**Background**

Regional police and fire services buy through a joint public tender. Before their crews enter a building, collapsed rubble or a large pipe, they want to see it, hear it and map it. They need a small remote-controlled scout robot that one person can carry and throw, with a removable 3D laser scanner (LiDAR) module on its deck. It is a premium product: reliability in use outweighs price, but offers are compared. About 300 are needed a year.

**Goals**

- Live pictures ahead and behind, also in the dark, and sound.
- At least 6 km/h on the flat; slopes of 30 degrees; single steps of 160 mm.
- Gets back onto its running gear by itself after landing on its back.
- Three hours of mixed duty, taken as 30 W on average, and recharging without opening the case.
- Carries 5 kg on its deck when the scanner is off.
- A crew can change worn running surfaces in the field with hand tools.

**Constraints**

- Ready for use with the scanner: at most 380 mm long, 330 mm wide and 320 mm high, and at most 7 kg.
- Survives a fall of 3 m onto concrete with the scanner fitted, whichever way it lands.
- IP67, scanner module included.
- Deck equipment, the scanner included, clamps to a MIL-STD-1913 accessory rail, which the services already use.
- All drives stop when the radio link is lost.

The maker is a mid-sized equipment firm with its own machining, assembly and electronics test. Established suppliers provide castings, plastic and rubber mouldings, sheet metal, printed parts, gears, springs, heat treatment, surface finishing, circuit boards and cable sets.

---

## The 3 m fall sets the layout

I design for 6 kg: 5 kg of robot and 1 kg of scanner module. The fall brings 6 × 9.81 × 3 = 177 J. Something soft must take it, and within the size limits only the running gear has the depth.

| Choice | Option | Verdict |
|---|---|---|
| Running gear | Tracks | The pulleys would need the same soft depth, and a track goes slack when they crush. Lost |
| | Four soft wheels, skid steered | 33 mm of crush from stud tip to belt flange. Chosen |
| Wheel drive | A motor in each wheel end | Two more motors, less the belts, add 0.39 kg; a landing on two wheels then takes 32 of the 33 mm. Lost |
| | One motor a side and a toothed belt | Chosen |
| Flipper pivot | Midway between the axles | A 227 mm arm makes the robot 397 mm long when stowed; the limit is 380. Lost |
| | Through hollow rear axles | The arms stow within the wheels' length. Chosen |

Tyres of about 180 N/mm (an estimate) give 22 mm on four wheels and 31 mm on two. At 5.6 kN a wheel, the robot stops at 2 × 5.6 kN / 6 kg, about 190 g. On four wheels, 4 × 4.0 kN stop it at about 270 g.

## Wheel ends that take 5.6 kN

The load acts 36.5 mm outside the hull's wall. A needle bearing sits at 24 mm and a pair of 6803 ball bearings 4 mm inside the wall.

- Ball bearings: 5.6 × 12.5 / 28 = 2.5 kN, of 3.1 kN static.
- Needle bearing: 5.6 + 2.5 = 8.1 kN, of 15 kN static.

The thrust of a blow from the side goes through the needle ring and a thrust washer into the carrier, past the balls. Its tilting moment still loads both bearings. One carrier design serves all four corners.

## Driving and turning

- **Slope:** 10 kg with payload at 30 degrees needs 10 × 9.81 × 0.5 × 0.0775 / 2 = 1.9 N m a side.
- **Turning on the spot:** grip of 0.8 limits it to 3.0 N m a side.
- **Available:** 3 N m rated and 4.5 N m peak.

Each flat 100 W gearmotor (10:1) drives the front axle through 18 and 36 teeth. At 246 rpm the robot does 7.2 km/h. The gear sits on a greased bronze cone that slips at 7 N m, which spares the gearhead when the robot lands with forward speed.

The wheelbase of 184 mm is 23 belt pitches. A stock 608 mm HTD 8M belt therefore fits two 30-tooth drums on fixed centres, with no idler.

## Flippers for steps and righting

Pointing straight down, a 227 mm arm holds the rear axle 67 mm above the edge of a 160 mm step. Raising the nose takes 59 N × 0.092 m = 5.4 N m, or at most 9 N m with payload. Without the module, righting is the same lift: upside down, the arms press on the floor and turn the body over its rear wheels. With it, the robot can come to rest on guard and front wheels, the rear axle some 215 mm up; the way over from there isn't worked out yet. On a step, lifting the tail after the nose puts at most the whole weight on an arm that lies nearly flat: 59 N × 0.2 m = 12 N m, or 14 N m at 7 kg. With payload it could be 20 N m, more than the drive has, so I still have to find an arm position that needs less. The 190:1 gearmotor and its 2:1 gears give 12 N m rated and 15 N m peak, and a brake holds the position.

A cone clutch slips at 18 N m, which is 9 N m at a gearhead that stands 12 N m briefly. At that torque the 12 mm shaft sees 18 N m / (0.189 × 9.94³ mm³) = 97 MPa in its hexagon ends, and about 4 × 18 N m / 339 mm³ = 212 MPa beside the cross-pin hole; tempered 42CrMo4 yields at about 900 MPa. The encoder reads after the clutch, so a slip does not lose the angle.

## Keeping water out

The hull is one milled tub with blind threads. The lid closes on a 2 mm O-ring squeezed to 1.55 mm by 18 M3 screws. Wheel axles run in lip seals, and the flipper shaft in O-rings. Inner walls keep gear grease off the leads.

## Scanner module on the rail

Two jaws grip the rail, and a lug in one slot stops the module sliding. The LiDAR leans 20 degrees forward, which lowers its view ahead. Two crossed arches guard its dome and clear it by 7.5 mm; at 1.5 mm a slight bend would touch it. The module unplugs and comes off with two jaw screws.

## Materials and processes at 300 a year

| Pieces | Material | Process | What it asks of the shape |
|---|---|---|---|
| Hull, lid, bezels, brackets, clamps, rail, module housing | 6061-T6 | Milled | Corner radii that suit deep pockets |
| Carriers | 6061-T6 | Turned, milled | Seats bored from both ends |
| Axles | 7075-T6 | Turned, milled | Steps that fall toward the inner end |
| Flipper hubs, bridge; guard arches | 7075-T6 | Milled; laser cut | Flat arches, half lapped |
| Pinions, gears | 16MnCr5 | Hobbed, hardened, ground | One pinion for all three drives |
| Clutch hubs; their washers | Phosphor bronze | Turned; laser cut | Flats that key washer to hub |
| Wheel hubs, flippers | PA6-GF30 | Injection moulded | Even walls, 0.6 degree draft |
| Tyres | TPU | Injection moulded | Studs that draw in four slides |
| Flipper shaft | 42CrMo4 | Ground bar, milled ends | Hexagon inside the 12 mm round |
| Wheel and flipper caps | 5052 | Laser cut | Flat |
| Windows; gaskets and cushions | Acrylic; foam | Laser cut | Flat |

At 300 hulls, milling avoids a casting tool and the risk of porous sealing faces. Hubs and tyres run at 1,200 a year and flippers at 600, enough to justify moulds.

## Power, eyes and leads

Six 21700 cells give 21.6 V × 4.5 Ah = 97 Wh, which is 3.2 h at 30 W. The pack lies in foam on all six sides. It charges through a sealed charge socket in the deck.

There is a camera at each end between two lamp plates, and two microphones in front. Computer and radio press against the finned deck through thermal pads.

The controller on the main board stops all drives when no fresh command has come over the radio for 0.3 s. At full speed the robot covers 0.6 m in that time. The flippers' brake then closes.

No cable crosses a joint, so wheels and flippers turn without end. The only outside cables are the module's lead and the LiDAR's loop. Leads between lid and hull have 100 mm spare, so the lid can be laid aside.

## Building and servicing it

1. Fit cameras, lamps and bezels to the hull.
2. Build the wheel ends on the bench and screw them in through the scallops in the axle flanges.
3. Set the clutches on the bench and lock their nuts with threadlocker.
4. Fit the wheel motors, then the flipper drive on its dowels, then the shaft.
5. Fit battery, main board and lid; test for leaks.
6. Add module, hubs, belts, tyres and flippers.

With the flippers swung up, a front tyre comes off with six screws. A rear one needs the flipper off first, by one more screw. All take the same 2.5 mm key.

## Check against the brief

| Target | Verdict |
|---|---|
| 380 × 330 × 320 mm | Met as drawn: 339 × 300 × 288 mm; the changes for the fall add to all three, so to be checked again with them |
| 7 kg | To be weighed: designed for 6 kg, but my piece estimates add up to 6.8 kg, without the changes for the fall |
| 3 m fall, any attitude | **Missed.** Square on four wheels it works by calculation, to be tested. On two, 6.8 kg needs 33.3 mm of crush, and there are 33. On one wheel, a flipper's side or the LiDAR guard it is not cushioned enough, and a hard sideways stop overloads the screws of rail, jaws and keel. Before release it needs deeper and stiffer tyres on stronger wheel bearings, soft bumpers on the flippers' sides, a stiffer, padded guard that bends by less than the 7.5 mm it has above the dome, a wider screwed foot under the rail, and stronger screws in jaws and keel. The model printed below has none of these changes yet. Their sizes have to be worked out for the full 7 kg, and the 0.2 kg and the 15 mm a side left below the limits may not be enough for them |
| 6 km/h | Met at the nominal 21.6 V: 7.2 km/h; to be tested with a nearly flat battery |
| 30 degrees | Torque met; grip to be tested |
| 160 mm step, self-righting | Torque and reach suffice for the step without payload; the tail lift with payload and righting with the module on are still to be worked out, and all of it to be tested |
| 5 kg on the rail | Met for drive torque; stability on slopes to be tested |
| MIL-STD-1913 rail | Met as drawn: 21.2 mm wide, slots of 5.25 mm every 10 mm (standard: 21.2, 5.23 and 10.01 mm); screw heads keep cross bolts out of three of the nine slots, which the wider foot must free |
| IP67 | To be tested |
| 3 h at 30 W, charging closed | Charging met. Run time 3.2 h from the pack's nominal capacity; to be tested, and a cold or aged pack gives less: 2.6 h at 80% of its capacity, so it needs cells of larger capacity |
| Pictures, sound, darkness | Provided; range to be tested |
| Stop on lost link | Set at 0.3 s after the last command, in the controller's software, which is not part of this program; to be tested |
| Field change of tyres | Met; the screws need fresh threadlocker |
| Price | Not costed |

The landing on two wheels stays open until the tyres are deeper and stiffer. Trade-offs I accept:

- The battery has no hatch, so changing it means lifting the lid.
- Clutch torque depends on grease friction and must be set on each unit.

design.py (build123d, millimetres) builds the pieces and their assembly, and ends with product, the parts list, where each made piece names the folder of its shop programs. Its other words: bodies: what moves as one, the first standing still; joins: how the copies of a body hold; joints: a tree, each at 0 in the pose drawn; couples: gears, screws, belts and cables; rolls: how it runs on the floor; cables: drawn only; order: each copy with the way it comes from, and how far; show: about six seconds of the product at work; along: threaded on before the wire is fixed; carries: the load of its use; yearly: how many are made in a year; spec: the ratings, loads, sizes and flows of such a product; drives: what moves each axis; tools: tool points with their payload. Part 1 of 3:

FILE: design.py
"""Throwable four-wheeled scout robot with two flippers and a LiDAR module. It faces -y; +x is its left."""

from math import acos, atan2, cos, degrees, hypot, pi, radians, sin, sqrt, tan

from build123d import *


# ---------------------------------------------------------------- chassis
wheel_r, wheelbase = 77.5, 184  # the wheelbase is 23 pitches of a stock belt
axle_z, axle_y = wheel_r, wheelbase / 2
hull_x, hull_y, hull_z, rim_z = 71, 130, 49, 94
side_wall, end_wall, floor_t, axle_wall = 3, 5, 2.5, 9
end_rib, end_rib_w, end_rib_ramp = 2, 4.6, 3.5  # behind the blind threads of bezels and lamp plates
floor_z = hull_z + floor_t
boss_r, boss_z, boss_fillet = 3, 77, 2.1
lid_screws = [(s * (hull_x + 2), y) for s in (-1, 1) for y in (-123, -58, -29, 0, 29, 58, 123)] + [(x, s * (hull_y + 0.5)) for s in (-1, 1) for x in (-33, 33)]
lid_dowels, dowel_size, lid_dowel_h = [(s * 65, 119) for s in (-1, 1)], (3, 10), 3.5
cavity_fillet, well_fillet = 6.5, 4.2
fence_y, fence_t, fence_corner, lamp_nook_x = 113.2, 2, 7.5, 60  # walls that shut the wheel gears and their grease off from the leads

# ---------------------------------------------------------------- lid
deck_z, deck_t, lid_lip, lid_boss_r, lid_sink = 100, 2.5, 1, 4, 3.2
lid_room = (67, 124.5)  # half width of the recess under the deck, and how far it reaches forward
cord_d, cord_x, cord_y, cord_corner, groove_w, groove_depth = 2, 69.3, 126.7, 6, 2.5, 1.55
hump_y, hump_z, hump_r, hump_wall = -68, 74.5, 48, 2.5
hump_x, hump_bevel = (11, 57.5), (6, 4.5)
hump_grooves, hump_groove_r, hump_groove_depth = (26.5, 36.5, 46.5), 1.6, 1
hump_step_x, hump_step_r, hump_cove = 8.5, 38.5, 2
hollow_x, hollow_fillet = (13.5, 55), 4
plateau_x, plateau_y, plateau_z, plateau_bevel = 64, (-21, 68), 111.5, 2.5
tail_x, tail_y = 11, 93
ceiling_z = 108
flutes, flute_w, flute_depth, flute_end = [s * (23 + 7.3 * k) for s in (-1, 1) for k in range(5)], 4, 1.5, 62
socket_y, socket_d = -102.5, 12
port_y, port_rib_y = 115, 107
antenna_x, antenna_y, switch_x, charge_x, vent_x = 54, 119.5, -18, 0, 18
bay_x, bay_y, bay_span, bay_z = 34, 23.5, 63, 102  # computer and radio under the deck
gap_pad_size, gap_pad_room = (40, 50, 1.5), 1.15
unit_w, unit_l, unit_socket_z, unit_socket_h, unit_socket_depth = {"computer": 50, "radio": 44}, 55, 2, 3, 3
unit_sockets = {"computer": {"power": ("front", -16, 10), "right microphone": ("front", -7.5, 4.5), "left microphone": ("front", 6.5, 4.5), "front camera": ("front", 12.2, 5.5), "deck": ("front", 18.7, 6.2),
                             "rear camera": ("rear", 12.2, 5.5), "link": ("left", -13.5, 7)},
                "radio": {"power": ("front", 15, 8), "right antenna": ("rear", -17, 3), "left antenna": ("rear", -10, 3), "link": ("right", 0.5, 7)}}  # edge, place along it, width
clip_size, clip_wall, clip_gate = (14, 8, 7.5), 1, 4
wall_clip, nose_clip_y, tail_clip, lid_clip_ys = (33.3, 61), -85, (-15, 106), (-75, 90)

# ---------------------------------------------------------------- cameras and lamps
camera_z, bezel_size, bezel_t, bezel_corner = 72, (56, 43.4), 6, 4
bezel_screws = [(x, y) for x in (-21.6, 21.6) for y in (-14.3, 14.3)]
bezel_sink, bezel_sink_d, eye_d, sensor_x, sensor_d = 2.5, 7.2, 21, 19.5, 5.5
bezel_arc_r, bezel_arc_w, bezel_arc_span, bezel_ring_d, bezel_mark = 14.3, 1.6, 36, 9, 1
bevel_angle, bevel_r = 30, 9
bezel_bevels = [((0, s * 22), 22, 0, 3.6) for s in (-1, 1)] + [((s * 28.5, 0), 8, 90, 2.6) for s in (-1, 1)]  # centre, length, angle, depth
gasket_t, gasket_seat = 2, 1.35  # closed-cell silicone sponge, squeezed by a third
bezel_gasket_size, window_d, window_t = (52, 39), 25.6, 2
lens_d, camera_threads, camera_holes, camera_sink_d = 14, [(10.5, -10.5), (-10.5, 10.5)], [(10.5, 10.5), (-10.5, -10.5)], 4.7
lamp_x, lamp_z, lamp_size, lamp_t = 53.7, 74.3, (26, 37), 4
lamp_screws = [(x, y) for x in (-8.7, 8.7) for y in (-13.85, 13.85)]
lamp_round, lamp_oval, lamp_d = -10.5, 8.5, 10.5
lamp_bevels = [((s * 13.5, 0), 11, 90, 1.9) for s in (-1, 1)]
lamp_slot_y, lamp_slot_l, lamp_window_w, lamp_window_t = -1.5, 18, 12.6, 1.5
lamp_pocket_w, lamp_pocket_depth, lamp_lead_d = 11, 3.2, 8
mic_x, mic_z, mic_port = 33.3, 73.3, 3.2
board_t = 1.6

# ---------------------------------------------------------------- wheel ends: stations along the axle, outward from the hull's side
spigot_d, spigot_l, carrier_flange_d, carrier_flange_t, carrier_flat = 30, 9, 53, 4.5, 16.2
carrier_d, carrier_l, carrier_waist = 37, 35, (4.5, 12.5, 30)  # waist: from, to, diameter
carrier_screws = [(x, y) for x in (-11, 11) for y in (-19, 19)]
small_bearing, needle_bearing, needle_ring = (17, 26, 5), (25, 32, 12), (20, 25, 12.5)  # 6803 in pairs, HK2512 on an LR20x25x12.5
thrust_washer, thrust_web, axle_float, axle_waist = (18, 32, 1.5), (18.6, 4), 0.15, 17.8
needle_at, seal_at, seal_size = 18, 30.8, (25, 32, 4)
washer_at, ring_at, pair_end = needle_at - thrust_washer[2], needle_at + axle_float, 2 * small_bearing[2] - spigot_l
spigot_groove = (-2.7, -0.7, 27.6)  # from, to, root
press, pin_press, slip = 0.01, 0.02, 0.03
small_seat, needle_seat = small_bearing[1] + 0.02, needle_bearing[1] - 0.02
axle_flange_at, axle_flange_t, axle_flange_d, pilot_d, axle_end = 37, 5, 48.6, 20, 47.5
scallop_at, scallop_r = 22, 7  # the driver reaches the carrier's screws through them
wheel_pcd, wheel_screws = 40, 6
axle_bore, bush_d, bush_l, gland_l = 12.5, 14, 12, 1.7
axle_gear_at, axle_gear_w = -9.8, 6  # its outboard face
dog_boss_d, dog_gap, dog_socket, dog_socket_l, dog_thread, dog_flats, dog_l = 19.8, 0.1, (16.2, 12.5), 4.5, 14, 12.4, 11.8
dog_washer, dog_spring, dog_nut = (28, 1), (14.2, 28, 1, 1.3), (17, 3.5)  # spring: bore, outer, thickness, fitted height
clip_t = 1
front_axle_start, rear_axle_start = -spigot_l - dog_gap - dog_socket_l, -spigot_l - 2.5
drum_at, drum_flange_r, drum_flange_t, drum_bore_r = 7, 44.5, 1.8, 31.7
tyre_at, tyre_w = 21.5, 30
barrel_r, barrel_wall, hub_web, hub_face, spline_w, spline_r = 27, 2.3, 2.5, 45, 2.6, 29.5
cap_d, cap_t = 60, 2
draft = 0.6

# ---------------------------------------------------------------- tyres
# TPU of 64 Shore D, about 180 N/mm each. In the rated fall of 3 m, four tyres give 22 mm and two 31 mm of the 33 mm that there are, at 5.6 kN a wheel:
# 8.1 kN on the needle bearing (static rating 15 kN) and 2.5 kN on the pair of ball bearings (3.1 kN)
sectors, rim_r, rim_t, ring_r, nave_r = 8, 71, 2.1, 49.5, 31.3
spoke_off, spoke_w, web_w, lattice_draft, lattice_corner = 4.9, 2.7, 1.8, 0.5, 0.8
ring_span, notch_r, notch_span = 15.5, 41, 19.5
dish_r, dish_depth = 46, 3.5
studs, stud_rows, stud_base, stud_tip = 24, (5.2, 15, 24.8), (9.4, 8), (4.7, 4)
stud_foot, stud_draft = rim_r - 0.6, 1
wheel_turns = (85.5, -154.5, 97.5, -142.5)  # right front, left front, right rear, left rear

# ---------------------------------------------------------------- belts, HTD 8M, on fixed centres
belt_pitch, drum_teeth, belt_w, belt_at = 8, 30, 12, 9
belt_teeth = drum_teeth + 2 * wheelbase // belt_pitch
pitch_r, cord_depth, belt_back = drum_teeth * belt_pitch / 2 / pi, 0.69, 1.5
tooth_r, tooth_sink, tooth_root, tooth_play, drum_tip = 2.5, 0.85, 0.75, 0.2, 0.8

# ---------------------------------------------------------------- spur stages and motors
module, gear_teeth, pinion_teeth, backlash, pinion_w = 1, 36, 18, 0.08, 12
gear_centres = module * (gear_teeth + pinion_teeth) / 2
cone_r, cone_angle, cone_spare = 14, 15, 0.4  # each gear sits on the greased bronze cone of a slip clutch
motor_angle = 16
motor_y, motor_z = -axle_y + gear_centres * cos(radians(motor_angle)), axle_z + gear_centres * sin(radians(motor_angle))
motor_d, motor_l, motor_x, motor_pilot_d, motor_pcd, motor_thread = 50, 34, 48.5, 47, 40, 6.5
motor_shaft_d, key_w, key_h, keyway_depth = 8, 3, 1.2, 1.4
pinion_off = 0.9
saddle_x, saddle_w, saddle_l, clamp_gap, clamp_t, clamp_foot, clamp_screw_y = 37.5, 7, 63, 0.5, 3, 10, 28
clamp_play, lip_t, lip_edge = 0.3, 2.5, 13.5

# ---------------------------------------------------------------- flipper drive
flipper_motor_y, flipper_motor_d, flipper_motor_l, flipper_pilot_d = axle_y - gear_centres, 32, 83, 19
flipper_motor_screws = [(x, y) for x in (-9.2, 9.2) for y in (-9.2, 9.2)]
bracket_x, bracket_t, bracket_z, bracket_front, bracket_rear, bracket_foot = 24.5, 6, 59, 46, 114.6, (3, 82.5, 5)  # foot: x, y, thickness
cheek_x, cheek_r, cheek_bush, web_y, web_floor = 45.7, 7.3, (10, 6), 52.5, 66.5  # the cheek carries the outer end of the motor's shaft
shield_y = 112  # wall, web, cheek and shield box the gears in
bracket_screws, web_screw, bracket_dowels = [(8, 87.5), (8, 107)], (42, 49.2), [(8, 97.2), (35, 49.2)]
clutch_x, clutch_l, clutch_d, clutch_flats, clutch_shoulder, clutch_neck_d = 11, 47.5, 16, 14.2, 19, 19.8
clutch_gear_at, clutch_gear_w, pressure_plate, disc_spring, disc_springs, clutch_nut = 23.3, 10, (32, 3), (16.3, 31.5, 1.75, 2.14), 3, (19, 4)
plate_at = clutch_gear_at + clutch_gear_w
pin_at, pin_d, pin_lead_in, magnet_at, magnet_size = 4, 4, 4.8, 8, (21, 4.5)
head_y, head_screws = 108, (-6, 6)
shaft_d, shaft_play, shaft_hex, shaft_lead_in, shaft_float = 12, 0.06, 10, (11.4, 1), 0.4

# ---------------------------------------------------------------- flippers: u along the arm, v across
flipper_x, flipper_t, flipper_floor, flipper_wall, rib_w, flipper_lift = 129, 19.5, 3, 2.5, 2.3, 1
root_u, root_r, root_cut, shoulder_u, shoulder_v, tip_u, tip_r = 11.5, 24, 9, 21, 31.5, 210, 17.5
rib_first, rib_pitch, rib_count, cell_corner = 25, 16.8, 11, 1
flipper_rings = [(58.6, 18.7, 6), (104.5, 14.3, 6), (151, 11.7, 6), (183.5, 8.3, 6), (205.7, 8.2, 6), (20, 18.7, 5), (29, 14.3, 5), (26, 0, 5)]  # u, v, radius
tip_notches, tip_notch_pitch = 7, 26
flipper_cap_t, flipper_cap_at, flipper_pcd = 2.5, 16.3, 15
flipper_neck_d, flipper_neck_l, flipper_flange_t = 20, flipper_x - hull_x - axle_end - 1 - shaft_float, 3
shaft_half = flipper_x + flipper_cap_at

# ---------------------------------------------------------------- battery and main board
cell_d, cells, pack_y, pack_l, pack_h = 21.8, 6, 7.2, 72, 23.5
pad_t, pad_gap, bed_t, bed_gap, cushion_t, cushion_gap = 2, 1.4, 3, 2.1, 4, 2.8  # foam over, under and round the pack, each squeezed by 30%
pad_size, pad_window, bed_size, end_cushion, side_cushion = (96, 62), (70, 30), (120, 66), (120, 13), (62, 13)
cradle_t, cradle_z, lead_notch, shelf_x = 2.5, 68, 13, 59.5
pack_z, cradle_y = floor_z + bed_gap, (pack_y - pack_l / 2 - cushion_gap, pack_y + pack_l / 2 + cushion_gap)
retainer_z, retainer_t, standoff_l, insulator_t = pack_z + pack_h + pad_gap, 2.5, 6, 0.5
retainer_screws = [(s * 22, -36.5) for s in (-1, 1)] + [(s * 63.5, 50.5) for s in (-1, 1)]
main_board_size, main_board_holes = (120, 68), [(s * x, y) for s in (-1, 1) for x, y in ((55, -29), (55, 29), (13.5, -6), (28, 22))]
main_board_z = retainer_z + standoff_l
main_plugs = {"battery": (0, -21), "right motor": (-16, -29.3), "left motor": (16, -29.3), "right halls": (-30, -29.5), "left halls": (30, -29.5), "front right lamp": (-42, -29.5), "front left lamp": (42, -29.5),
              "computer": (-50, -19), "module": (-36.5, -19), "front light": (37, -19), "radio": (49, -19), "flipper motor": (-53, 14), "flipper halls": (-42, 29.5), "rear right lamp": (-29, 29.5),
              "rear light": (-19.5, 29.5), "charge": (0, 29.3), "button": (10.5, 29.5), "encoder": (22.5, 29.5), "rear left lamp": (44, 29.5)}

# ---------------------------------------------------------------- rail and clamp, MIL-STD-1913
rail_y, rail_l, rail_w, rail_neck, rail_h, rail_flank = 38.5, 105, 21.2, 15.6, 9.3, 3.2
rail_slot_w, rail_slot_depth, rail_pitch, rail_slots = 5.25, 3.1, 10, 9
rail_screws, rail_base, jaw_screw_y = (-40, 0, 40), 4, 30
rail_top = plateau_z + rail_h
recoil_y, recoil_lug = rail_y - 2 * rail_pitch, (15, 5, 2.8)  # the pedestal's lug lies in a slot of the rail
pedestal_w, pedestal_y, pedestal_foot, pedestal_top, pedestal_pocket = 30, (-16, 95), 3.5, 138, (12, 8, 10.7)  # pocket: width, end wall, depth
plinth_w, plinth_y, plinth_h, plinth_bevel = 15, (-5, 82), 2.5, 2
jaw_in, jaw_z = 8.8, (113.5, 124)
keel_w, keel_y, keel_sink, shoe_w, shoe_t, keel_hole = 8, (-3, 80), 3.5, 32, 3.5, (13, 144, 4)
keel_screws, shoe_screws = (3, 34, 55, 75), (24, 44)

# ---------------------------------------------------------------- LiDAR module
housing_x, housing_y, housing_z, roof_z, ridge_y, lean, housing_corner = 38, (-3, 100), 153.5, 210, 57, 20, 2.5
channels, channel_pitch, channel_w, channel_depth = 15, 5, 2.5, 4
flank_groove = (3.5, 157, 187)  # y, from, to
room_z, room_top, room_x, well_x, well_y, room_y = 160, 204, 35.5, 30.5, (0, 53), (46, 60)
module_socket = (20, 170.3)
module_board_y, module_board_z, module_board_size = 30, 166.5, (58, 36)
module_board_holes = [(x, y) for x in (-19.2, 19.2) for y in (-11, 11)]
module_plugs = {"socket": (0, -13), "camera": (-11, 13), "lidar": (9, 13)}
cover_t, cover_z, cover_size, cover_screws = 3, (room_z + room_top) / 2, (74, 49), [(x, y) for x in (-34.3, 34.3) for y in (-20.8, 20.8)]
room_corner, cover_boss, cover_play, cover_groove_at = 10, 4.5, 0.15, -3.4
ring_cord, ring_groove_w, ring_groove_depth = 1.5, 2, 1.15  # O-rings of cover and LiDAR plate
plate_ring_x, plate_ring_y, plate_ring_corner = 31.9, (-29.3, 30.8), 8
screw_ring, screw_ring_seat = (4, 1), (6.4, 0.78)  # O-rings round the screws that enter the module
cover_camera_x, cover_gland_x = 11, -19
lidar_y, seat_t, seat_w, seat_ends, seat_corner = 25, 3, 77, (-43, 34), 8
seat_screws, lidar_screws = [(x, y) for x in (-35.1, 35.1) for y in (-23, 28)], [(x, y) for x in (-24, 24) for y in (-18, 18)]
lidar_w, lidar_fin_h, collar_r, collar_z, dome_r, lidar_plug_h = 65, 23, 23.3, (28.5, 36.5), 22, 13
lug_w, lug_h, lug_hole_h, lug_play, lug_head_d, lug_round = 10, 9, 5, 0.2, 4, 2
guard_t, guard_top, guard_under, guard_side, guard_front = 2.5, 82, 66, (32.8, 38.5), (-36, -42.5)
guard_boss_d, guard_boss_top, guard_boss_h, guard_boss_t = 14, 6.4, 12, 1.2  # the blend where the arches cross is a piece of its own
bridge_y, bridge_w, bridge_x, bridge_wall, bridge_top, bridge_foot, bridge_screw_x = 93.5, 13, 20, 2, 247, 5, 27
bridge_lug_top, bridge_lug_round, bridge_hole_z, guard_tail = 258, 5, 253.5, (248.3, 259.5)

pitches = {2: 0.4, 2.5: 0.45, 3: 0.5, 4: 0.7, 6: 1}
clearance = {2: 2.2, 2.5: 2.9, 3: 3.4, 4: 4.5}
UP, DOWN = (Align.CENTER, Align.CENTER, Align.MIN), (Align.CENTER, Align.CENTER, Align.MAX)
sides = (-1, 1)


# ================================================================ places
def facing(origin, normal, x_dir=None):
    return Plane(origin=origin, x_dir=x_dir, z_dir=normal).location


def up(z):
    return Pos(0, 0, z)


def on(place, points, z=0):
    return [place * Pos(x, y, z) for x, y in points]


def polar(r, angle):
    return r * cos(radians(angle)), r * sin(radians(angle))


def circle_of(r, count, start=0):
    return [polar(r, start + 360 * k / count) for k in range(count)]


def along_x(side, x, y, z, turn=0):
    """Local z points outward on that side, local x downward."""
    return Pos(side * x, y, z) * Rot(turn, 0, 0) * facing((0, 0, 0), (side, 0, 0), (0, 0, -1))


flip = Rot(180, 0, 0)
corners = [(side, end * axle_y) for end in sides for side in sides]
carriers = [along_x(side, hull_x, y, axle_z) for side, y in corners]
wheels = [along_x(side, hull_x, y, axle_z, turn) for (side, y), turn in zip(corners, wheel_turns)]
dogs = [wheel * up(axle_gear_at) * flip for wheel in wheels[:2]]
motors = [along_x(side, motor_x, motor_y, motor_z) for side in sides]
ends = [facing((0, s * hull_y, 0), (0, s, 0), (-s, 0, 0)) for s in sides]
cameras = [end * Pos(0, camera_z) for end in ends]
lamps = [end * Pos(s * lamp_x, lamp_z) for end in ends for s in sides]
mics = on(ends[0], [(s * mic_x, mic_z) for s in sides])
clamp_screws = [(side * (saddle_x + saddle_w / 2), motor_y + s * clamp_screw_y) for side in sides for s in sides]
clamps = [facing((side * saddle_x, motor_y, motor_z), (side, 0, 0), (0, side, 0)) for side in sides]
motor_holes = circle_of(motor_pcd / 2, 6, 30)
lip_screws = [(y, x) for x, y in motor_holes if x > lip_edge]
arm_way = (0, *polar(1, 180 - flipper_lift))
flippers = [facing((side * flipper_x, axle_y, axle_z), (side, 0, 0), arm_way) for side in sides]
shaft_at = facing((0, axle_y, axle_z), (1, 0, 0), arm_way)
clutch = shaft_at * Pos(0, 0, clutch_x)
bracket_face = facing((bracket_x, 0, 0), (1, 0, 0), (0, 1, 0))
bays = [Pos(s * bay_x, bay_y, bay_z) for s in sides]
clips = [*[end * Pos(s * wall_clip[0], wall_clip[1], -end_wall) * Rot(180, 0, 90) for end in ends for s in sides], Pos(0, nose_clip_y, floor_z), Pos(*tail_clip, floor_z) * Rot(0, 0, 90),
         *[Pos(0, y, deck_z - deck_t) * flip for y in lid_clip_ys]]
cushion_z = floor_z + 3 + end_cushion[1] / 2
end_cushions = [facing((0, pack_y + s * (pack_l + cushion_gap - cushion_t) / 2, cushion_z), (0, s, 0), (1, 0, 0)) for s in sides]
side_cushions = [facing((s * (cells * cell_d / 2 + hull_x - side_wall - cushion_t) / 2, pack_y, pack_z + cell_d / 2), (s, 0, 0), (0, 1, 0)) for s in sides]
bay_screws = [(s * bay_x, bay_y + t * bay_span / 2) for s in sides for t in sides]
seat = Pos(0, lidar_y, roof_z - (ridge_y - lidar_y) * tan(radians(lean)) + seat_t / cos(radians(lean))) * Rot(lean, 0, 0)
housing_front = facing((module_socket[0], housing_y[0], module_socket[1]), (0, -1, 0), (1, 0, 0))
housing_back = facing((0, housing_y[1], cover_z), (0, 1, 0), (-1, 0, 0))
lug_mid = (sum(guard_side) / 2, sum(guard_front) / 2)
lug_places = [facing((s * lug_mid[0], -lug_w / 2, lug_hole_h), (0, -1, 0), (1, 0, 0)) for s in sides] + [facing((-lug_w / 2, lug_mid[1], lug_hole_h), (-1, 0, 0), (0, 1, 0))]
lug_cheek = (lug_w - guard_t) / 2


def pinion_turn(gear_turn, line_angle):
    """Turn of a pinion that meshes with a gear so turned; the line of centres rises at line_angle from +y."""
    line = line_angle + 90
    return line + 180 - (gear_turn - line) * gear_teeth / pinion_teeth + 180 / pinion_teeth


pinions = [along_x(side, motor_x, motor_y, motor_z, pinion_turn(turn, motor_angle)) for side, turn in zip(sides, wheel_turns)]
flipper_motor = along_x(1, bracket_x, flipper_motor_y, axle_z)
flipper_pinion = along_x(1, bracket_x, flipper_motor_y, axle_z, pinion_turn(-90 - flipper_lift, 180))
flipper_pinion_off = clutch_x + clutch_gear_at - (pinion_w - clutch_gear_w) / 2 - bracket_x


# ================================================================ features
def hole(d, depth):
    Cylinder(d / 2, depth, align=DOWN, mode=Mode.SUBTRACT)


def core_hole(size, depth):
    """Diameter and depth of the drill for a blind thread."""
    return size - pitches[size], depth + 3 * pitches[size]


def tapped(size, depth):
    hole(size, depth)
    hole(*core_hole(size, depth))


def bottomed(size, depth):
    """A blind thread in a sealed wall, on a short flat-bottomed hole."""
    hole(size, depth)
    hole(size - pitches[size], depth + 1.6 * pitches[size])


def disc(d, start, end, mode=Mode.ADD):
    with Locations((0, 0, start)):
        Cylinder(d / 2, end - start, align=UP, mode=mode)


def block(x, y, z, mode=Mode.ADD):
    with Locations((sum(x) / 2, sum(y) / 2, sum(z) / 2)):
        Box(abs(x[1] - x[0]), abs(y[1] - y[0]), abs(z[1] - z[0]), mode=mode)


def outline(points):
    """A face through corners (x, y) or (x, y, radius)."""
    stops = []
    for before, (x, y, *r), after in zip(points[-1:] + points, points, points[1:] + points[:1]):
        here = Vector(x, y)
        a, b = (Vector(*before[:2]) - here).normalized(), (Vector(*after[:2]) - here).normalized()
        half = acos(a.dot(b)) / 2
        stops.append([here + a * (r[0] / tan(half)), here + (a + b).normalized() * (r[0] / sin(half) - r[0]), here + b * (r[0] / tan(half))] if r else [here])
    edges = [Edge.make_three_point_arc(*s) for s in stops if len(s) == 3]
    edges += [Edge.make_line(s[-1], t[0]) for s, t in zip(stops, stops[1:] + stops[:1]) if (s[-1] - t[0]).length > 1e-6]
    face = Face(Wire(edges))
    return face if face.normal_at().Z > 0 else -face


def rounded(cell, radius):
    """A cell with round corners, facing down."""
    face = Face(cell.outer_wire().offset_2d(-radius).offset_2d(radius))
    return -face if face.normal_at().Z > 0 else face


def mirrored(half):
    """The corners of a whole outline from those of its +x half."""
    return half + [(-x, *rest) for x, *rest in half[::-1]]


def quartered(quarter):
    return mirrored([(x, -y, *r) for x, y, *r in quarter[::-1]] + quarter)


def turned(profile):
    with BuildPart() as part:
        revolve(Plane.XZ * outline(profile), Axis.Z)
    return part.part


def tube(bore, outer, length, edge=0.0):
    r, R = bore / 2, outer / 2
    return turned([(r + edge, 0), (R - edge, 0), (R, edge), (R, length - edge), (R - edge, length), (r + edge, length), (r, length - edge), (r, edge)] if edge else [(r, 0), (R, 0), (R, length), (r, length)])


def bar(a, b, width):
    """A round-ended web from a to b, in the open sketch."""
    with Locations(((a[0] + b[0]) / 2, (a[1] + b[1]) / 2)):
        SlotCenterToCenter(hypot(b[0] - a[0], b[1] - a[1]), width, rotation=degrees(atan2(b[1] - a[1], b[0] - a[0])))


def edge_bevels(bevels, top):
    """Scallops along a plate's edges."""
    rise = bevel_r * tan(radians(bevel_angle))
    for centre, length, angle, depth in bevels:
        place = Location((*centre, top - depth), angle)
        extrude(place * (Plane.YZ * outline([(0, 0), (bevel_r, rise), (-bevel_r, rise)])), amount=length / 2, both=True, mode=Mode.SUBTRACT)
        with Locations(on(place, [(s * length / 2, 0) for s in sides])):
            Cone(0, bevel_r, rise, align=UP, mode=Mode.SUBTRACT)


def bossed(half_x, half_y, corner, r, blend):
    """A rounded rectangle with a blended boss at each lid screw."""
    with BuildSketch() as plan:
        RectangleRounded(2 * half_x, 2 * half_y, corner)
        for x, y in lid_screws:
            wall, off, turn = ((x / abs(x) * half_x, y), abs(x) - half_x, -90 * x / abs(x)) if abs(x) > half_x else ((x, y / abs(y) * half_y), abs(y) - half_y, 90 - 90 * y / abs(y))
            rise = atan2(blend - off, sqrt((r + blend) ** 2 - (blend - off) ** 2))
            foot, cheek = (r + blend) * cos(rise), (r * cos(rise), off + r * sin(rise))
            edges = [Edge.make_tangent_arc((s * foot, 0), (-s, 0), (s * cheek[0], cheek[1])) for s in sides]
            edges += [Edge.make_three_point_arc(cheek, (0, off + r), (-cheek[0], cheek[1])), *Wire.make_polygon([(-foot, 0), (0, -r), (foot, 0)], close=False).edges()]
            with Locations(Location(wall, turn)):
                add(Face(Wire(edges)))
    return plan.sketch


def gear_outline(teeth):
    """Involute teeth at 20 degrees, the first on +x."""
    pitch, tip, root = module * teeth / 2, module * (teeth / 2 + 1), module * (teeth / 2 - 1.25)
    base, involute = pitch * cos(radians(20)), lambda a: tan(a) - a
    half = lambda r: degrees((pi * module / 2 - backlash) / 2 / pitch + involute(radians(20)) - involute(acos(min(base / r, 1))))
    foot, edges = max(base, root + 0.15), []
    for k in range(teeth):
        mid = 360 * k / teeth
        for s in sides:
            edges.append(Edge.make_three_point_arc(*[polar(r, mid + s * half(r)) for r in (foot, (foot + tip) / 2, tip)]))
            edges.append(Edge.make_line(polar(root, mid + s * half(foot)), polar(foot, mid + s * half(foot))))
        edges.append(Edge.make_three_point_arc(polar(tip, mid - half(tip)), polar(tip, mid), polar(tip, mid + half(tip))))
        edges.append(Edge.make_three_point_arc(polar(root, mid + half(foot)), polar(root, mid + 180 / teeth), polar(root, mid + 360 / teeth - half(foot))))
    return Face(Wire(edges))


# ================================================================ hull and lid
cavity_x, cavity_y, pad_x = hull_x - side_wall, hull_y - end_wall, hull_x - axle_wall
saddle_top, saddle_front, saddle_out, cradle_front, cradle_rear = motor_z - clamp_gap, motor_y - saddle_l / 2, saddle_x + saddle_w, cradle_y[0] - cradle_t, cradle_y[1] + cradle_t
pad_ramp = [(cavity_x, 59, cavity_fillet), (pad_x, 67.5, cavity_fillet)]
end_ribs = []
for rib_x in (lamp_x + lamp_screws[0][0], -bezel_screws[0][0]):
    end_ribs += [(rib_x + end_rib_w / 2 + end_rib_ramp, cavity_y, cavity_fillet), (rib_x + end_rib_w / 2, cavity_y - end_rib, 1), (rib_x - end_rib_w / 2, cavity_y - end_rib, 1), (rib_x - end_rib_w / 2 - end_rib_ramp, cavity_y, cavity_fillet)]


def in_front(corners):
    return [(x, -y, *r) for x, y, *r in corners[::-1]]


def hull_wells():
    """The pockets of the hull, each with the level of its floor"""
    r, post_x, post, fence_x = well_fillet, retainer_screws[1][0], 8.5, saddle_out - fence_t
    nose = in_front(end_ribs) + [(lamp_nook_x, -cavity_y, r), (lamp_nook_x, -fence_y - fence_t, r), (fence_x, -fence_y - fence_t, fence_corner + fence_t), (fence_x, saddle_front, r), (saddle_x, saddle_front, 1),
                                 (saddle_x, cradle_front, r), (post_x + post, cradle_front, r), (post_x, cradle_front - post, 4), (post_x - post, cradle_front, r)]
    gear_well = [(saddle_out, -fence_y, fence_corner), (pad_x, -fence_y, r), *in_front(pad_ramp), (cavity_x, cradle_front, r), (saddle_out, cradle_front, r)]
    over_saddle = [(x, y, r) for x, y in ((saddle_x - 8, saddle_front - 0.6), (saddle_out + 8, saddle_front - 0.6), (saddle_out + 8, cradle_front), (saddle_x - 8, cradle_front))]
    bracket_pad = [(bracket_x, cradle_rear, r), (bracket_x, bracket_foot[1], cavity_fillet), (*bracket_foot[:2], 3), (bracket_foot[0], shield_y, 3), (bracket_x + bracket_t, shield_y, 3),
                   (bracket_x + bracket_t, web_y + 4.5, cavity_fillet), (web_screw[0] + 5, web_y + 4.5, 3), (web_screw[0] + 5, cradle_rear, r)]
    tail = mirrored([(shelf_x, cradle_rear, r), (shelf_x, cradle_rear + 7.5, 3), pad_ramp[1], (pad_x, cavity_y, cavity_fillet), *end_ribs]) + bracket_pad
    ahead, astern = cradle_y[1] - 8, shield_y + 7
    over_pad = [(bracket_x - 0.5, ahead, r), (shelf_x, ahead, r), (shelf_x, astern, r), (-3, astern, r), (-3, flipper_motor_y, r), (bracket_x - 0.5, flipper_motor_y)]
    over_shelves = mirrored([(saddle_x, cradle_front - 16, r), (saddle_x, cradle_y[0]), (cavity_x, cradle_y[0], r), *pad_ramp, (pad_x, astern, r)])
    room = lambda half, front, rear: mirrored([(half, front, r), (half, rear, r)])
    both = lambda corners: [[(s * x, *rest) for x, *rest in corners] for s in sides]
    return [(floor_z, [mirrored(nose), *both(gear_well), room(cavity_x, *cradle_y), tail]), (bracket_z, [over_pad]),
            (cradle_z, [room(shelf_x, ahead, astern), room(lead_notch, cradle_front - 12, cradle_y[0] + 8)]), (retainer_z, [over_shelves]), (saddle_top, both(over_saddle))]


thread_depths = {"lid": 8.5, "clamp": 7, "retainer": 6.5, "bracket": 6.3, "end wall": 5.3, "carrier": 6.6}
end_wall_screws = [p for lamp in lamps for p in on(lamp, lamp_screws)] + [p for camera in cameras for p in on(camera, bezel_screws)]
hull_dowels, dowel_depth = on(Pos(), bracket_dowels, bracket_z) + on(Pos(), lid_dowels, rim_z), 7


def make_hull():
    with BuildPart() as hull:
        with BuildSketch(Plane.XY.offset(hull_z)):
            RectangleRounded(2 * hull_x, 2 * hull_y, 1.5)
        extrude(amount=boss_z - hull_z)
        extrude(Pos(0, 0, boss_z) * bossed(hull_x, hull_y, 1.5, boss_r, boss_fillet), amount=rim_z - boss_z)

        # the pockets leave the motor saddles, the walls of the gear wells, the battery's cradle and the pad of the flipper drive
        for level, wells in hull_wells():
            extrude([up(level) * outline(corners) for corners in wells], amount=rim_z - level, mode=Mode.SUBTRACT)
        with Locations(motors):
            hole(motor_pilot_d, motor_x - saddle_x)

        # holes from above
        for points, z, size, name in ((lid_screws, rim_z, 3, "lid"), (clamp_screws, saddle_top, 3, "clamp"), (retainer_screws, retainer_z, 3, "retainer"), (bracket_screws + [web_screw], bracket_z, 3, "bracket")):
            with Locations(on(Pos(), points, z)):
                tapped(size, thread_depths[name])
        with Locations(hull_dowels):
            hole(dowel_size[0] - pin_press, dowel_depth)

        # sides: no thread breaks through
        with Locations(carriers):
            hole(spigot_d, axle_wall)
            Cone(spigot_d / 2, spigot_d / 2 + 0.5, 0.5, align=DOWN, mode=Mode.SUBTRACT)
            with Locations(carrier_screws):
                bottomed(4, thread_depths["carrier"])

        # ends
        with Locations(cameras):
            hole(lens_d + 0.3, end_wall)
            with Locations(camera_threads):  # these heads lie under the bezel's gasket
                CounterSinkHole(clearance[2] / 2, camera_sink_d / 2, end_wall, 90)
            with Locations((sensor_x, 0)):
                hole(sensor_d, end_wall + end_rib)
        with BuildSketch(*[Plane(lamp) for lamp in lamps]):
            with Locations((0, lamp_slot_y)):
                SlotCenterToCenter(lamp_slot_l, lamp_pocket_w, rotation=90)
        extrude(amount=-lamp_pocket_depth, mode=Mode.SUBTRACT)
        with Locations([lamp * Pos(0, lamp_slot_y) for lamp in lamps]):
            hole(lamp_lead_d, end_wall + 4)
        with Locations(end_wall_screws):
            bottomed(3, thread_depths["end wall"])
        with Locations(mics):
            hole(mic_port, end_wall)
    return hull.part


deck_ports = [((0, socket_y), socket_d), ((switch_x, port_y), 12), ((charge_x, port_y), 8), ((vent_x, port_y), 6), ((-antenna_x, antenna_y), 8), ((antenna_x, antenna_y), 8)]
plateau = mirrored([(plateau_x, plateau_y[0], 6), (plateau_x, plateau_y[1], 6), (tail_x, plateau_y[1], 6.5), (tail_x, tail_y, 4)])
hump_profile = [(hump_x[0], 0), (hump_x[1], 0), (hump_x[1], hump_r), (hump_x[0] + hump_bevel[0], hump_r), (hump_x[0], hump_r - hump_bevel[1])]
step_profile = [(hump_x[0], hump_r - hump_bevel[1]), (hump_x[0], hump_step_r, hump_cove), (hump_step_x, hump_step_r), (hump_step_x, 0)]
hollow_profile = [(hollow_x[0], 0), (hollow_x[1], 0), (hollow_x[1], hump_r - hump_wall, hollow_fillet), (hollow_x[0], hump_r - hump_wall, hollow_fillet)]
rail_thread, bay_thread, lid_dowel_hole = 7.2, 5, (dowel_size[0] + 0.1, lid_dowel_h + 0.5)


def hump(profile, side, above):
    """A profile (x, radius) turned about the humps' axis, as far as it lies above a level."""
    with BuildPart() as body:
        revolve(Pos(0, hump_y, hump_z) * outline([(side * x, *rest) for x, *rest in profile]), Axis((0, hump_y, hump_z), (1, 0, 0)), 180)
        split(bisect_by=Plane.XY.offset(above))
    return body.part


def make_lid():
    with BuildPart() as lid:
        extrude(Pos(0, 0, rim_z) * bossed(hull_x + lid_lip, hull_y + lid_lip, 1.5, lid_boss_r, boss_fillet), amount=deck_z - rim_z)
        extrude(Pos(0, 0, deck_z) * outline(plateau), amount=plateau_z - deck_z)
        chamfer(lid.edges().group_by(Axis.Z)[-1], plateau_bevel)
        with BuildSketch(Plane.XY.offset(plateau_z)):
            with Locations([(x, (plateau_y[0] - 4 + flute_end) / 2) for x in flutes]):
                SlotOverall(flute_end - plateau_y[0] + 4, flute_w, rotation=90)
        extrude(amount=-flute_depth, mode=Mode.SUBTRACT)
        for side in sides:
            add(hump(hump_profile[1:-1] + step_profile, side, deck_z))
        with BuildPart(mode=Mode.SUBTRACT):
            with Locations([along_x(side, x, hump_y, hump_z) for side in sides for x in hump_grooves]):
                Torus(hump_r + hump_groove_r - hump_groove_depth, hump_groove_r)
            split(bisect_by=Plane.XY.offset(deck_z))

        # underside
        with BuildSketch(Plane.XY.offset(rim_z)):
            add(outline(mirrored([(lid_room[0], -lid_room[1], 6.5), (lid_room[0], port_rib_y, 6.5)])))
            with Locations((0, socket_y)):
                Circle(9, mode=Mode.SUBTRACT)
        extrude(amount=deck_z - deck_t - rim_z, mode=Mode.SUBTRACT)
        for side in sides:
            add(hump(hollow_profile, side, deck_z - deck_t), mode=Mode.SUBTRACT)
        with BuildSketch(Plane.XY.offset(deck_z - deck_t)):
            with Locations((0, sum(plateau_y) / 2)):
                RectangleRounded(2 * (plateau_x - deck_t), plateau_y[1] - plateau_y[0] - 2 * deck_t, 6.5)
        extrude(amount=ceiling_z - deck_z + deck_t, mode=Mode.SUBTRACT)
        with Locations(on(Pos(), bay_screws, bay_z)):
            Cylinder(3, ceiling_z - bay_z, align=UP)
        with Locations([(0, rail_y + y, deck_z - 0.5) for y in rail_screws[:2]]):
            Cylinder(4.5, ceiling_z - deck_z + 0.5, align=UP)
        with BuildSketch(Plane.XY.offset(rim_z)):
            RectangleRounded(2 * cord_x + groove_w, 2 * cord_y + groove_w, cord_corner + groove_w / 2)
            RectangleRounded(2 * cord_x - groove_w, 2 * cord_y - groove_w, cord_corner - groove_w / 2, mode=Mode.SUBTRACT)
        extrude(amount=groove_depth, mode=Mode.SUBTRACT)

        with Locations(on(Pos(), lid_screws, deck_z)):
            hole(clearance[3], deck_z - rim_z)
            hole(6, lid_sink)
        for point, d in deck_ports:
            with Locations((*point, deck_z)):
                hole(d, deck_z - rim_z)
        with Locations([(0, rail_y + y, plateau_z) for y in rail_screws]):
            tapped(4, rail_thread)
        with Locations([p * flip for p in on(Pos(), bay_screws, bay_z)]):
            tapped(2.5, bay_thread)
        with Locations([p * flip for p in on(Pos(), lid_dowels, rim_z)]):
            hole(*lid_dowel_hole)
    return lid.part


def cord_loop(width, length, corner, cord):
    """An O-ring as it lies in a groove with round corners."""
    with BuildPart() as seal:
        path = Wire.make_rect(width, length)
        path = path.fillet_2d(corner, path.vertices())
        with BuildSketch(Plane(path @ 0, z_dir=path % 0)):
            Circle(cord / 2)
        sweep(path=path)
    return seal.part


def make_lid_seal():
    """Stretched by 2% and greased, it stays in its groove while the lid is lowered onto the dowels."""
    return cord_loop(2 * cord_x, 2 * cord_y, cord_corner, cord_d)


# ================================================================ cameras and lamps
bezel_arcs = [45 + 90 * k - bezel_arc_span / 2 + 7 * (-1) ** (k + 1) for k in range(4)]


def make_bezel():
    w, h = bezel_size[0] / 2, bezel_size[1] / 2
    with BuildPart() as bezel:
        extrude(outline(quartered([(w, h - bezel_corner), (w - bezel_corner, h)])), amount=bezel_t)
        edge_bevels(bezel_bevels, bezel_t)
        with BuildSketch(Plane.XY.offset(bezel_t)):
            for start in bezel_arcs:
                SlotArc(Edge.make_circle(bezel_arc_r, start_angle=start, end_angle=start + bezel_arc_span), bezel_arc_w)
            with Locations([(s * sensor_x, 0) for s in sides]):
                Circle(bezel_ring_d / 2 - 0.4)
        extrude(amount=-bezel_mark, mode=Mode.SUBTRACT)
        with Locations((0, 0, bezel_t)):
            hole(eye_d, bezel_t)
            Cone(eye_d / 2, eye_d / 2 + 1, 1, align=DOWN, mode=Mode.SUBTRACT)
            with Locations((sensor_x, 0)):
                hole(sensor_d, bezel_t)
            with Locations(bezel_screws):
                hole(clearance[3], bezel_t)
                hole(bezel_sink_d, bezel_sink)
        with BuildSketch():  # seats of gasket and window
            RectangleRounded(bezel_gasket_size[0] + 0.6, bezel_gasket_size[1] + 0.6, 6.3)
        extrude(amount=gasket_seat, mode=Mode.SUBTRACT)
        disc(window_d + 0.4, 0, gasket_seat + window_t, Mode.SUBTRACT)
    return bezel.part


def make_bezel_gasket():
    with BuildPart() as gasket:
        with BuildSketch():
            RectangleRounded(*bezel_gasket_size, 6)
            Circle(eye_d / 2 - 0.5, mode=Mode.SUBTRACT)
            with Locations(bezel_screws):
                Circle(1.6, mode=Mode.SUBTRACT)
            with Locations((sensor_x, 0)):
                Circle(sensor_d / 2, mode=Mode.SUBTRACT)
        extrude(amount=gasket_t)
    return gasket.part


def make_camera_window():
    with BuildPart() as window:
        disc(window_d, 0, window_t)
    return window.part


def make_lamp_plate():
    with BuildPart() as plate:
        with BuildSketch():
            RectangleRounded(*lamp_size, 4.3)
            with Locations((0, lamp_round)):
                Circle(lamp_d / 2, mode=Mode.SUBTRACT)
            with Locations((0, lamp_oval)):
                SlotOverall(lamp_d, 5.5, mode=Mode.SUBTRACT)
            with Locations(lamp_screws):
                Circle(clearance[3] / 2, mode=Mode.SUBTRACT)
        extrude(amount=lamp_t)
        edge_bevels(lamp_bevels, lamp_t)
        with BuildSketch():  # seats of gasket and window
            RectangleRounded(lamp_size[0] - 1.8, lamp_size[1] - 1.8, 3.4)
        extrude(amount=gasket_seat, mode=Mode.SUBTRACT)
        with BuildSketch():
            with Locations((0, lamp_slot_y)):
                SlotCenterToCenter(lamp_slot_l, lamp_window_w + 0.4, rotation=90)
        extrude(amount=gasket_seat + lamp_window_t, mode=Mode.SUBTRACT)
    return plate.part


def lamp_slot(width, thickness):
    with BuildPart() as slot:
        with BuildSketch():
            with Locations((0, lamp_slot_y)):
                SlotCenterToCenter(lamp_slot_l, width, rotation=90)
        extrude(amount=thickness)
    return slot.part


def make_lamp_window():
    return lamp_slot(lamp_window_w, lamp_window_t)


def make_lamp_board():
    return lamp_slot(lamp_pocket_w - 0.4, board_t)


def make_lamp_gasket():
    with BuildPart() as gasket:
        with BuildSketch():
            RectangleRounded(lamp_size[0] - 2.2, lamp_size[1] - 2.2, 3.2)
            with Locations((0, lamp_slot_y)):
                SlotCenterToCenter(lamp_slot_l, lamp_pocket_w - 1.4, rotation=90, mode=Mode.SUBTRACT)
            with Locations(lamp_screws):
                Circle(1.55, mode=Mode.SUBTRACT)
        extrude(amount=gasket_t)
    return gasket.part


def make_camera():
    with BuildPart() as camera:
        block((-13, 13), (-13, 13), (-8, 0))
        block((-7, 7), (-9, -4), (-12, -8))
        disc(lens_d, 0, 2.8)
        disc(9, 2.3, 2.8, Mode.SUBTRACT)
        with Locations(camera_holes):
            hole(clearance[2], 8)
        with Locations(camera_threads):
            hole(2, 5)
    return camera.part


def make_microphone():
    with BuildPart() as microphone:
        disc(7, -4, 0)
    return microphone.part


def make_light_sensor():
    with BuildPart() as sensor:
        disc(sensor_d - 0.1, 0, end_wall + end_rib + 3)
        disc(7, -2, 0)
    return sensor.part


# ================================================================ wheel ends
carrier_outside = [(spigot_d / 2 - 0.6, -spigot_l), (spigot_d / 2 - 0.02, -spigot_l + 1), (spigot_d / 2 - 0.02, 0), (carrier_flange_d / 2 - 0.4, 0), (carrier_flange_d / 2, 0.4),
                   (carrier_flange_d / 2, carrier_flange_t - 0.4), (carrier_flange_d / 2 - 0.4, carrier_flange_t), (carrier_d / 2, carrier_flange_t), (carrier_d / 2, carrier_l - 0.5), (carrier_d / 2 - 0.5, carrier_l)]
carrier_large_bore = [(needle_seat / 2 + 0.4, carrier_l), (needle_seat / 2, carrier_l - 0.8), (needle_seat / 2, washer_at), (thrust_web[0] / 2, washer_at)]
carrier_small_bore = [(thrust_web[0] / 2, washer_at - thrust_web[1]), (12, washer_at - thrust_web[1] - 3), (12, pair_end), (small_seat / 2, pair_end), (small_seat / 2, 0.4 - spigot_l), (small_seat / 2 + 0.4, -spigot_l)]


def make_carrier():
    """The ball bearings slide in their seat and hold the axle in. A blow from the side goes past their balls, through the needle bearing's ring and the thrust washer into the web."""
    with BuildPart() as carrier:
        add(turned(carrier_outside + carrier_large_bore + carrier_small_bore))
        for start, end, root in (spigot_groove, carrier_waist):
            with Locations((0, 0, start)):
                add(tube(root, carrier_d + 1, end - start), mode=Mode.SUBTRACT)
        with Locations(on(Pos(), carrier_screws, carrier_flange_t)):
            hole(clearance[4], carrier_flange_t)
        for s in sides:
            block((s * carrier_flange_d, s * carrier_flat), (-carrier_flange_d, carrier_flange_d), (-1, carrier_flange_t), Mode.SUBTRACT)
    return carrier.part


small_r, large_r, land_r, ring_end, flange_end = (small_bearing[0] + press) / 2, (needle_ring[0] + press) / 2, seal_size[0] / 2, ring_at + needle_ring[2], axle_flange_at + axle_flange_t
axle_shank = [(small_r, pair_end), (axle_waist / 2, pair_end), (axle_waist / 2, ring_at + 0.2), (large_r - 0.4, ring_at + 0.2), (large_r, ring_at + 0.9), (large_r, ring_end),
              (land_r - 0.2, ring_end), (land_r, ring_end + 0.6), (land_r, axle_flange_at), (axle_flange_d / 2 - 0.3, axle_flange_at), (axle_flange_d / 2, axle_flange_at + 0.3)]
axle_head = [(axle_flange_d / 2, flange_end - 0.3), (axle_flange_d / 2 - 0.3, flange_end), (pilot_d / 2 - 0.03, flange_end), (pilot_d / 2 - 0.03, axle_end - 0.5), (pilot_d / 2 - 0.53, axle_end)]
front_axle_tip = [(dog_socket[0] / 2 - 0.4, front_axle_start), (dog_socket[0] / 2, front_axle_start + 0.4), (dog_socket[0] / 2, -spigot_l), (small_r - 0.15, -spigot_l), (small_r, 0.4 - spigot_l)]
rear_axle_tip = [(small_r - 0.4, rear_axle_start), (small_r, rear_axle_start + 0.4)]
front_axle_floor = 0
bush_floor = axle_end + 1 - bush_l - gland_l
rear_axle_bore = [(bush_d / 2 + 0.4, axle_end), (bush_d / 2, axle_end - 0.8), (bush_d / 2, bush_floor), (axle_bore / 2, bush_floor)]
rear_groove = (-spigot_l - 1.1, -spigot_l, 16.2)  # DIN 471: from, to, root


def axle(profile):
    with BuildPart() as shaft:
        add(turned(profile))
        with Locations(on(Pos(), circle_of(wheel_pcd / 2, wheel_screws), flange_end)):
            hole(4, axle_flange_t)
        with Locations(on(Pos(), circle_of(scallop_at, wheel_screws, 180 / wheel_screws), flange_end)):
            hole(2 * scallop_r, axle_flange_t)
    return shaft.part


def make_front_axle():
    """A screw down its bore draws the drive dog onto the flats."""
    with BuildPart() as shaft:
        add(axle([(clearance[4] / 2, front_axle_start)] + front_axle_tip + axle_shank + axle_head + [(axle_bore / 2, axle_end), (axle_bore / 2, front_axle_floor), (clearance[4] / 2, front_axle_floor)]))
        with BuildSketch(Plane.XY.offset(front_axle_start)):
            Circle(large_r)
            add(flatted(*dog_socket, 2), mode=Mode.SUBTRACT)
        extrude(amount=-spigot_l - front_axle_start, mode=Mode.SUBTRACT)
        with Locations((0, 0, front_axle_floor)):
            hole(*screw_ring_seat)
    return shaft.part


def make_rear_axle():
    with BuildPart() as shaft:
        add(axle([(axle_bore / 2, rear_axle_start)] + rear_axle_tip + axle_shank + axle_head + rear_axle_bore))
        with Locations((0, 0, rear_groove[0])):
            add(tube(rear_groove[2], 2 * large_r, rear_groove[1] - rear_groove[0]), mode=Mode.SUBTRACT)
    return shaft.part


def flatted(d, flats, blend):
    """A round with two flats across x."""
    with BuildSketch() as section:
        Circle(d / 2)
        Rectangle(flats, 2 * d, mode=Mode.INTERSECT)
        if blend:
            fillet(section.vertices().filter_by(lambda v: abs(abs(v.X) - flats / 2) < 1e-4), blend)
    return section.sketch


def on_cone(depth, at=0):
    """The point of a clutch's cone that lies so deep in its gear, whose wide face is at a station."""
    return cone_r - depth * tan(radians(cone_angle)), at + depth


def clutch_cone(width, at=0):
    """The cone stands out of the gear's wide face, and stops short of the other, which leaves room for wear."""
    return [on_cone(-cone_spare, at), on_cone(width - cone_spare, at)]


dog_start, dog_floor, dog_shoulder = axle_gear_at + spigot_l + dog_gap, axle_gear_at - front_axle_start, axle_gear_w - cone_spare
dog_nose = [(dog_thread / 2 - 0.02, dog_shoulder), (dog_thread / 2 - 0.02, dog_l - 0.35), (dog_thread / 2 - 0.62, dog_l)]


def make_drive_dog():
    """Hub of a wheel drive's slip clutch, which spares the gear motor when the robot lands with forward speed."""
    with BuildPart() as dog:
        add(turned([(0, dog_start), (dog_boss_d / 2, dog_start), (dog_boss_d / 2, -cone_spare), *clutch_cone(axle_gear_w), *dog_nose, (0, dog_l)]))
        extrude(up(dog_start) * flatted(dog_socket[0] + 0.06, dog_socket[1] + 0.06, 1.6), amount=dog_socket_l, mode=Mode.SUBTRACT)
        chamfer(dog.faces().sort_by(Axis.Z)[0].inner_wires()[0].edges(), 0.4)
        for s in sides:
            block((s * dog_flats / 2, s * dog_thread), (-dog_thread, dog_thread), (dog_shoulder, dog_l), Mode.SUBTRACT)
        with Locations((0, 0, dog_l)):
            hole(4, dog_l - dog_floor)
    return dog.part


def keyed_washer(d, thickness, shank, flats):
    """It presses on a clutch's gear, and its flats keep the slip away from spring and nut."""
    with BuildPart() as washer:
        disc(d, 0, thickness)
        extrude(flatted(shank + 0.3, flats + 0.3, 0), amount=thickness, mode=Mode.SUBTRACT)
    return washer.part


def make_dog_washer():
    return keyed_washer(*dog_washer, dog_thread, dog_flats)


def gear(teeth, width, bore):
    with BuildPart() as wheel:
        extrude(gear_outline(teeth), amount=width, dir=(0, 0, 1))
        add(turned([(0, 0), *bore, (0, width)]), mode=Mode.SUBTRACT)
    return wheel.part


def make_axle_gear():
    return gear(gear_teeth, axle_gear_w, [on_cone(0), on_cone(axle_gear_w)])


def make_clutch_gear():
    return gear(gear_teeth, clutch_gear_w, [on_cone(0), on_cone(clutch_gear_w)])


def make_pinion():
    r = motor_shaft_d / 2
    with BuildPart() as pinion:
        add(gear(pinion_teeth, pinion_w, [(r + 0.4, 0), (r, 0.4), (r, pinion_w - 0.4), (r + 0.4, pinion_w)]))
        block((0, r + keyway_depth), (-key_w / 2, key_w / 2), (0, pinion_w), Mode.SUBTRACT)  # keyway for a 3 x 3 key, DIN 6885
    return pinion.part


def cone(r, start, end, way=-1, mode=Mode.ADD):
    """A drafted round, of radius r at its start, that narrows (-1) or widens (1) toward its end."""
    with Locations((0, 0, start)):
        Cone(r, r + way * (end - start) * tan(radians(draft)), end - start, align=UP, mode=mode)


def splined_barrel():
    """What the tyre sits on."""
    with BuildPart() as barrel:
        cone(barrel_r, 0, hub_face - tyre_at)
        with BuildSketch():
            with PolarLocations(spline_r - 2, sectors):
                Rectangle(4, spline_w)
        extrude(amount=hub_face - tyre_at, taper=draft)
    return barrel.part


def toothed_drum(width):
    """HTD 8M grooves, which flare through their tip radii."""
    drum_r = pitch_r - cord_depth
    with BuildPart() as drum:
        with BuildSketch() as teeth:
            Circle(drum_r)
            with PolarLocations(drum_r - tooth_sink, drum_teeth):
                Circle(tooth_r + tooth_play, mode=Mode.SUBTRACT)
            fillet([v for v in teeth.vertices() if hypot(v.X, v.Y) > drum_r - 1e-4], drum_tip)
        extrude(amount=width)
    return drum.solid().draft(drum.faces().filter_by(GeomType.CYLINDER), Plane.XY, draft)

def make_wheel_hub():
    teeth_at = drum_at + drum_flange_t
    with BuildPart() as hub:
        add(up(teeth_at) * toothed_drum(tyre_at - teeth_at))
        cone(drum_flange_r, drum_at, teeth_at)
        add(up(tyre_at) * splined_barrel())
        cone(drum_bore_r, drum_at, tyre_at - hub_web, mode=Mode.SUBTRACT)
        cone(barrel_r - barrel_wall + 0.1, tyre_at - hub_web, flange_end, mode=Mode.SUBTRACT)
        cone(pilot_d / 2 + 0.1, flange_end, hub_face, mode=Mode.SUBTRACT)
        with PolarLocations(wheel_pcd / 2, wheel_screws):
            cone(clearance[4] / 2, flange_end, hub_face, mode=Mode.SUBTRACT)
    return hub.part


def tyre_cells():
    """The open cells of one sector, on the outer face."""
    half = 180 / sectors
    with BuildSketch() as sector:
        SlotArc(Edge.make_circle(ring_r, start_angle=-ring_span, end_angle=ring_span), spoke_w)
        bar(polar(notch_r, notch_span), polar(notch_r, 2 * half - notch_span), spoke_w)
        for s in sides:
            bar((ring_r, s * spoke_off), (rim_r - rim_t / 2 - 0.8, s * spoke_off), spoke_w)
            bar(polar(ring_r, s * ring_span), polar(notch_r, s * notch_span), spoke_w - 0.4)
            bar(polar(ring_r, s * (ring_span - 1)), polar(rim_r - rim_t, s * (half - 0.3)), web_w)
            bar(polar(notch_r, s * (notch_span + 0.5)), polar(nave_r - 0.6, s * 1.5), web_w)
    with BuildSketch() as cells:
        Circle(rim_r - rim_t)
        Circle(nave_r, mode=Mode.SUBTRACT)
        with PolarLocations(0, sectors):
            add(sector.sketch, mode=Mode.SUBTRACT)
    return [rounded(cell, lattice_corner) for cell in cells.faces() if cell.area > 15 and -1 < degrees(atan2(cell.center().Y, cell.center().X)) < 2 * half - 1]


def stud(turn):
    """The four slides of the tread draw along x and y."""
    lean = (turn + 45) % 90 - 45  # at 45 degrees it lies on the parting; nearer the pull, its far flank is filled out until it draws
    fill = max((wheel_r - stud_foot) * tan(radians(abs(lean) + stud_draft)) - (stud_base[1] - stud_tip[1]) / 2, 0) * (abs(lean) < 45)
    with BuildPart() as body:
        for (length, width), r, more in ((stud_base, stud_foot, fill), (stud_tip, wheel_r, 0)):
            ahead, behind = width / 2 + more * (lean > 0), -width / 2 - more * (lean < 0)
            with BuildSketch(Plane.YZ.offset(r)):
                Polygon((0, -length / 2), (ahead, -length / 4), (ahead, length / 4), (0, length / 2), (behind, length / 4), (behind, -length / 4), align=None)
        loft(ruled=True)
    return Rot(0, 0, turn) * body.part


def tyre_dish():
    step = hub_face - tyre_at
    return turned([(0, step), (cap_d / 2 + 0.3, step), (cap_d / 2 + 0.3, tyre_w - dish_depth), (nave_r + 1, tyre_w - dish_depth), (dish_r, tyre_w), (0, tyre_w)])


def make_tyre():
    with BuildPart() as tyre:
        disc(2 * rim_r, 0, tyre_w)
        cells = [Rot(0, 0, 360 / sectors * k) * up(tyre_w) * cell for cell in tyre_cells() for k in range(sectors)]
        extrude(cells, amount=tyre_w, taper=lattice_draft, mode=Mode.SUBTRACT)
        add(splined_barrel(), mode=Mode.SUBTRACT)
        add(tyre_dish(), mode=Mode.SUBTRACT)
        add([up(z) * stud(360 / studs * (k + row % 2 / 2)) for row, z in enumerate(stud_rows) for k in range(studs)])
    return tyre.part


def make_wheel_cap():
    with BuildPart() as cap:
        with BuildSketch():
            Circle(cap_d / 2)
            Circle(pilot_d / 2 + 0.15, mode=Mode.SUBTRACT)
            with PolarLocations(wheel_pcd / 2, wheel_screws):
                Circle(clearance[4] / 2, mode=Mode.SUBTRACT)
        extrude(amount=cap_t)
    return cap.part


def belt_point(s, off):
    """The point s along the belt's pitch line, from the middle of its upper run rearward, and off outside it."""
    s %= belt_teeth * belt_pitch
    if s > belt_teeth * belt_pitch / 2:
        x, y = belt_point(-s, off)
        return -x, y
    a = min(max(s - axle_y, 0) / pitch_r, pi)
    return min(s, axle_y, belt_teeth * belt_pitch / 2 - s) + (pitch_r + off) * sin(a), (pitch_r + off) * cos(a)


def make_belt():
    first, edges = axle_y - radians(wheel_turns[2]) * pitch_r, []
    foot, share = sqrt((tooth_r + tooth_root) ** 2 - (tooth_sink - tooth_root) ** 2), tooth_r / (tooth_r + tooth_root)
    flank = [(foot, 0), (foot - tooth_root * sqrt(0.5), tooth_root * (1 - sqrt(0.5))), (share * foot, tooth_sink - share * (tooth_sink - tooth_root))]
    tooth = [(-along, depth) for along, depth in flank] + [(0, tooth_sink + tooth_r)] + flank[::-1] + [(belt_pitch - foot, 0)]
    for k in range(belt_teeth):
        points = [belt_point(first + k * belt_pitch + along, -cord_depth - depth) for along, depth in tooth]
        edges += [*[Edge.make_three_point_arc(*points[j:j + 3]) for j in (0, 2, 4)], Edge.make_line(*points[6:])]
    back = [belt_point(first + (k + t) * belt_pitch / 3, belt_back - dip) for k in range(3 * belt_teeth) for t, dip in ((0, 0.4), (0.3, 0))]
    with BuildPart() as belt:
        with BuildSketch():
            Polygon(*back[::-1], align=None)
            add(Face(Wire(edges)), mode=Mode.SUBTRACT)
        extrude(amount=belt_w, dir=(0, 0, 1))
    return belt.part


# ================================================================ wheel motors
pilot_l = motor_x - saddle_x


def make_wheel_motor():
    """Its pilot lies in the saddle, and its shoulder against the saddle's side."""
    r, pilot_r = motor_d / 2, motor_pilot_d / 2
    with BuildPart() as motor:
        add(turned([(0, -motor_l), (r - 2, -motor_l), (r, 2 - motor_l), (r, -pilot_l), (pilot_r, -pilot_l), (pilot_r, -0.5), (pilot_r - 0.5, 0), (0, 0)]))
        hole(motor_shaft_d + 0.06, 12)
        with Locations(motor_holes):
            hole(3, motor_thread)
    return motor.part


def keyed_shaft(off, length):
    """The key carries the torque; retaining compound keeps the pinion in its place."""
    with BuildPart() as shaft:
        disc(motor_shaft_d - 0.03, -11.9, length)
        block((0, motor_shaft_d / 2 + key_h), (-key_w / 2, key_w / 2), (off, off + pinion_w))
    return shaft.part


def make_wheel_motor_shaft():
    return keyed_shaft(pinion_off, pinion_off + pinion_w)


def make_motor_clamp():
    """The strap draws the motor into its saddle; the lip is screwed to the motor's face, and takes its torque and end thrust."""
    strap_r, strap_end = motor_pilot_d / 2 + clamp_t, pilot_l - clamp_play
    with BuildPart() as clamp:
        with BuildSketch(Plane.XY.offset(clamp_play)):
            Circle(strap_r)
            Rectangle(saddle_l, 2 * clamp_foot)
            split(bisect_by=Plane.XZ, keep=Keep.BOTTOM)
        extrude(amount=strap_end - clamp_play)
        with BuildSketch(Plane.XY.offset(strap_end)):
            Circle(strap_r)
            split(bisect_by=Plane.XZ.offset(-lip_edge), keep=Keep.BOTTOM)
        extrude(amount=clamp_play + lip_t)
        disc(motor_pilot_d, 0, pilot_l, Mode.SUBTRACT)
        with Locations(on(Pos(), lip_screws, pilot_l + lip_t)):
            hole(clearance[3], lip_t)
        with Locations([facing((s * clamp_screw_y, clamp_foot, saddle_w / 2), (0, 1, 0)) for s in sides]):
            hole(clearance[3], clamp_foot)
    return clamp.part


# ================================================================ flipper drive
bracket_wall, bracket_top, cheek_end, head_room = bracket_x + bracket_t, axle_z + flipper_motor_d / 2, cheek_x + cheek_bush[1], 6.2
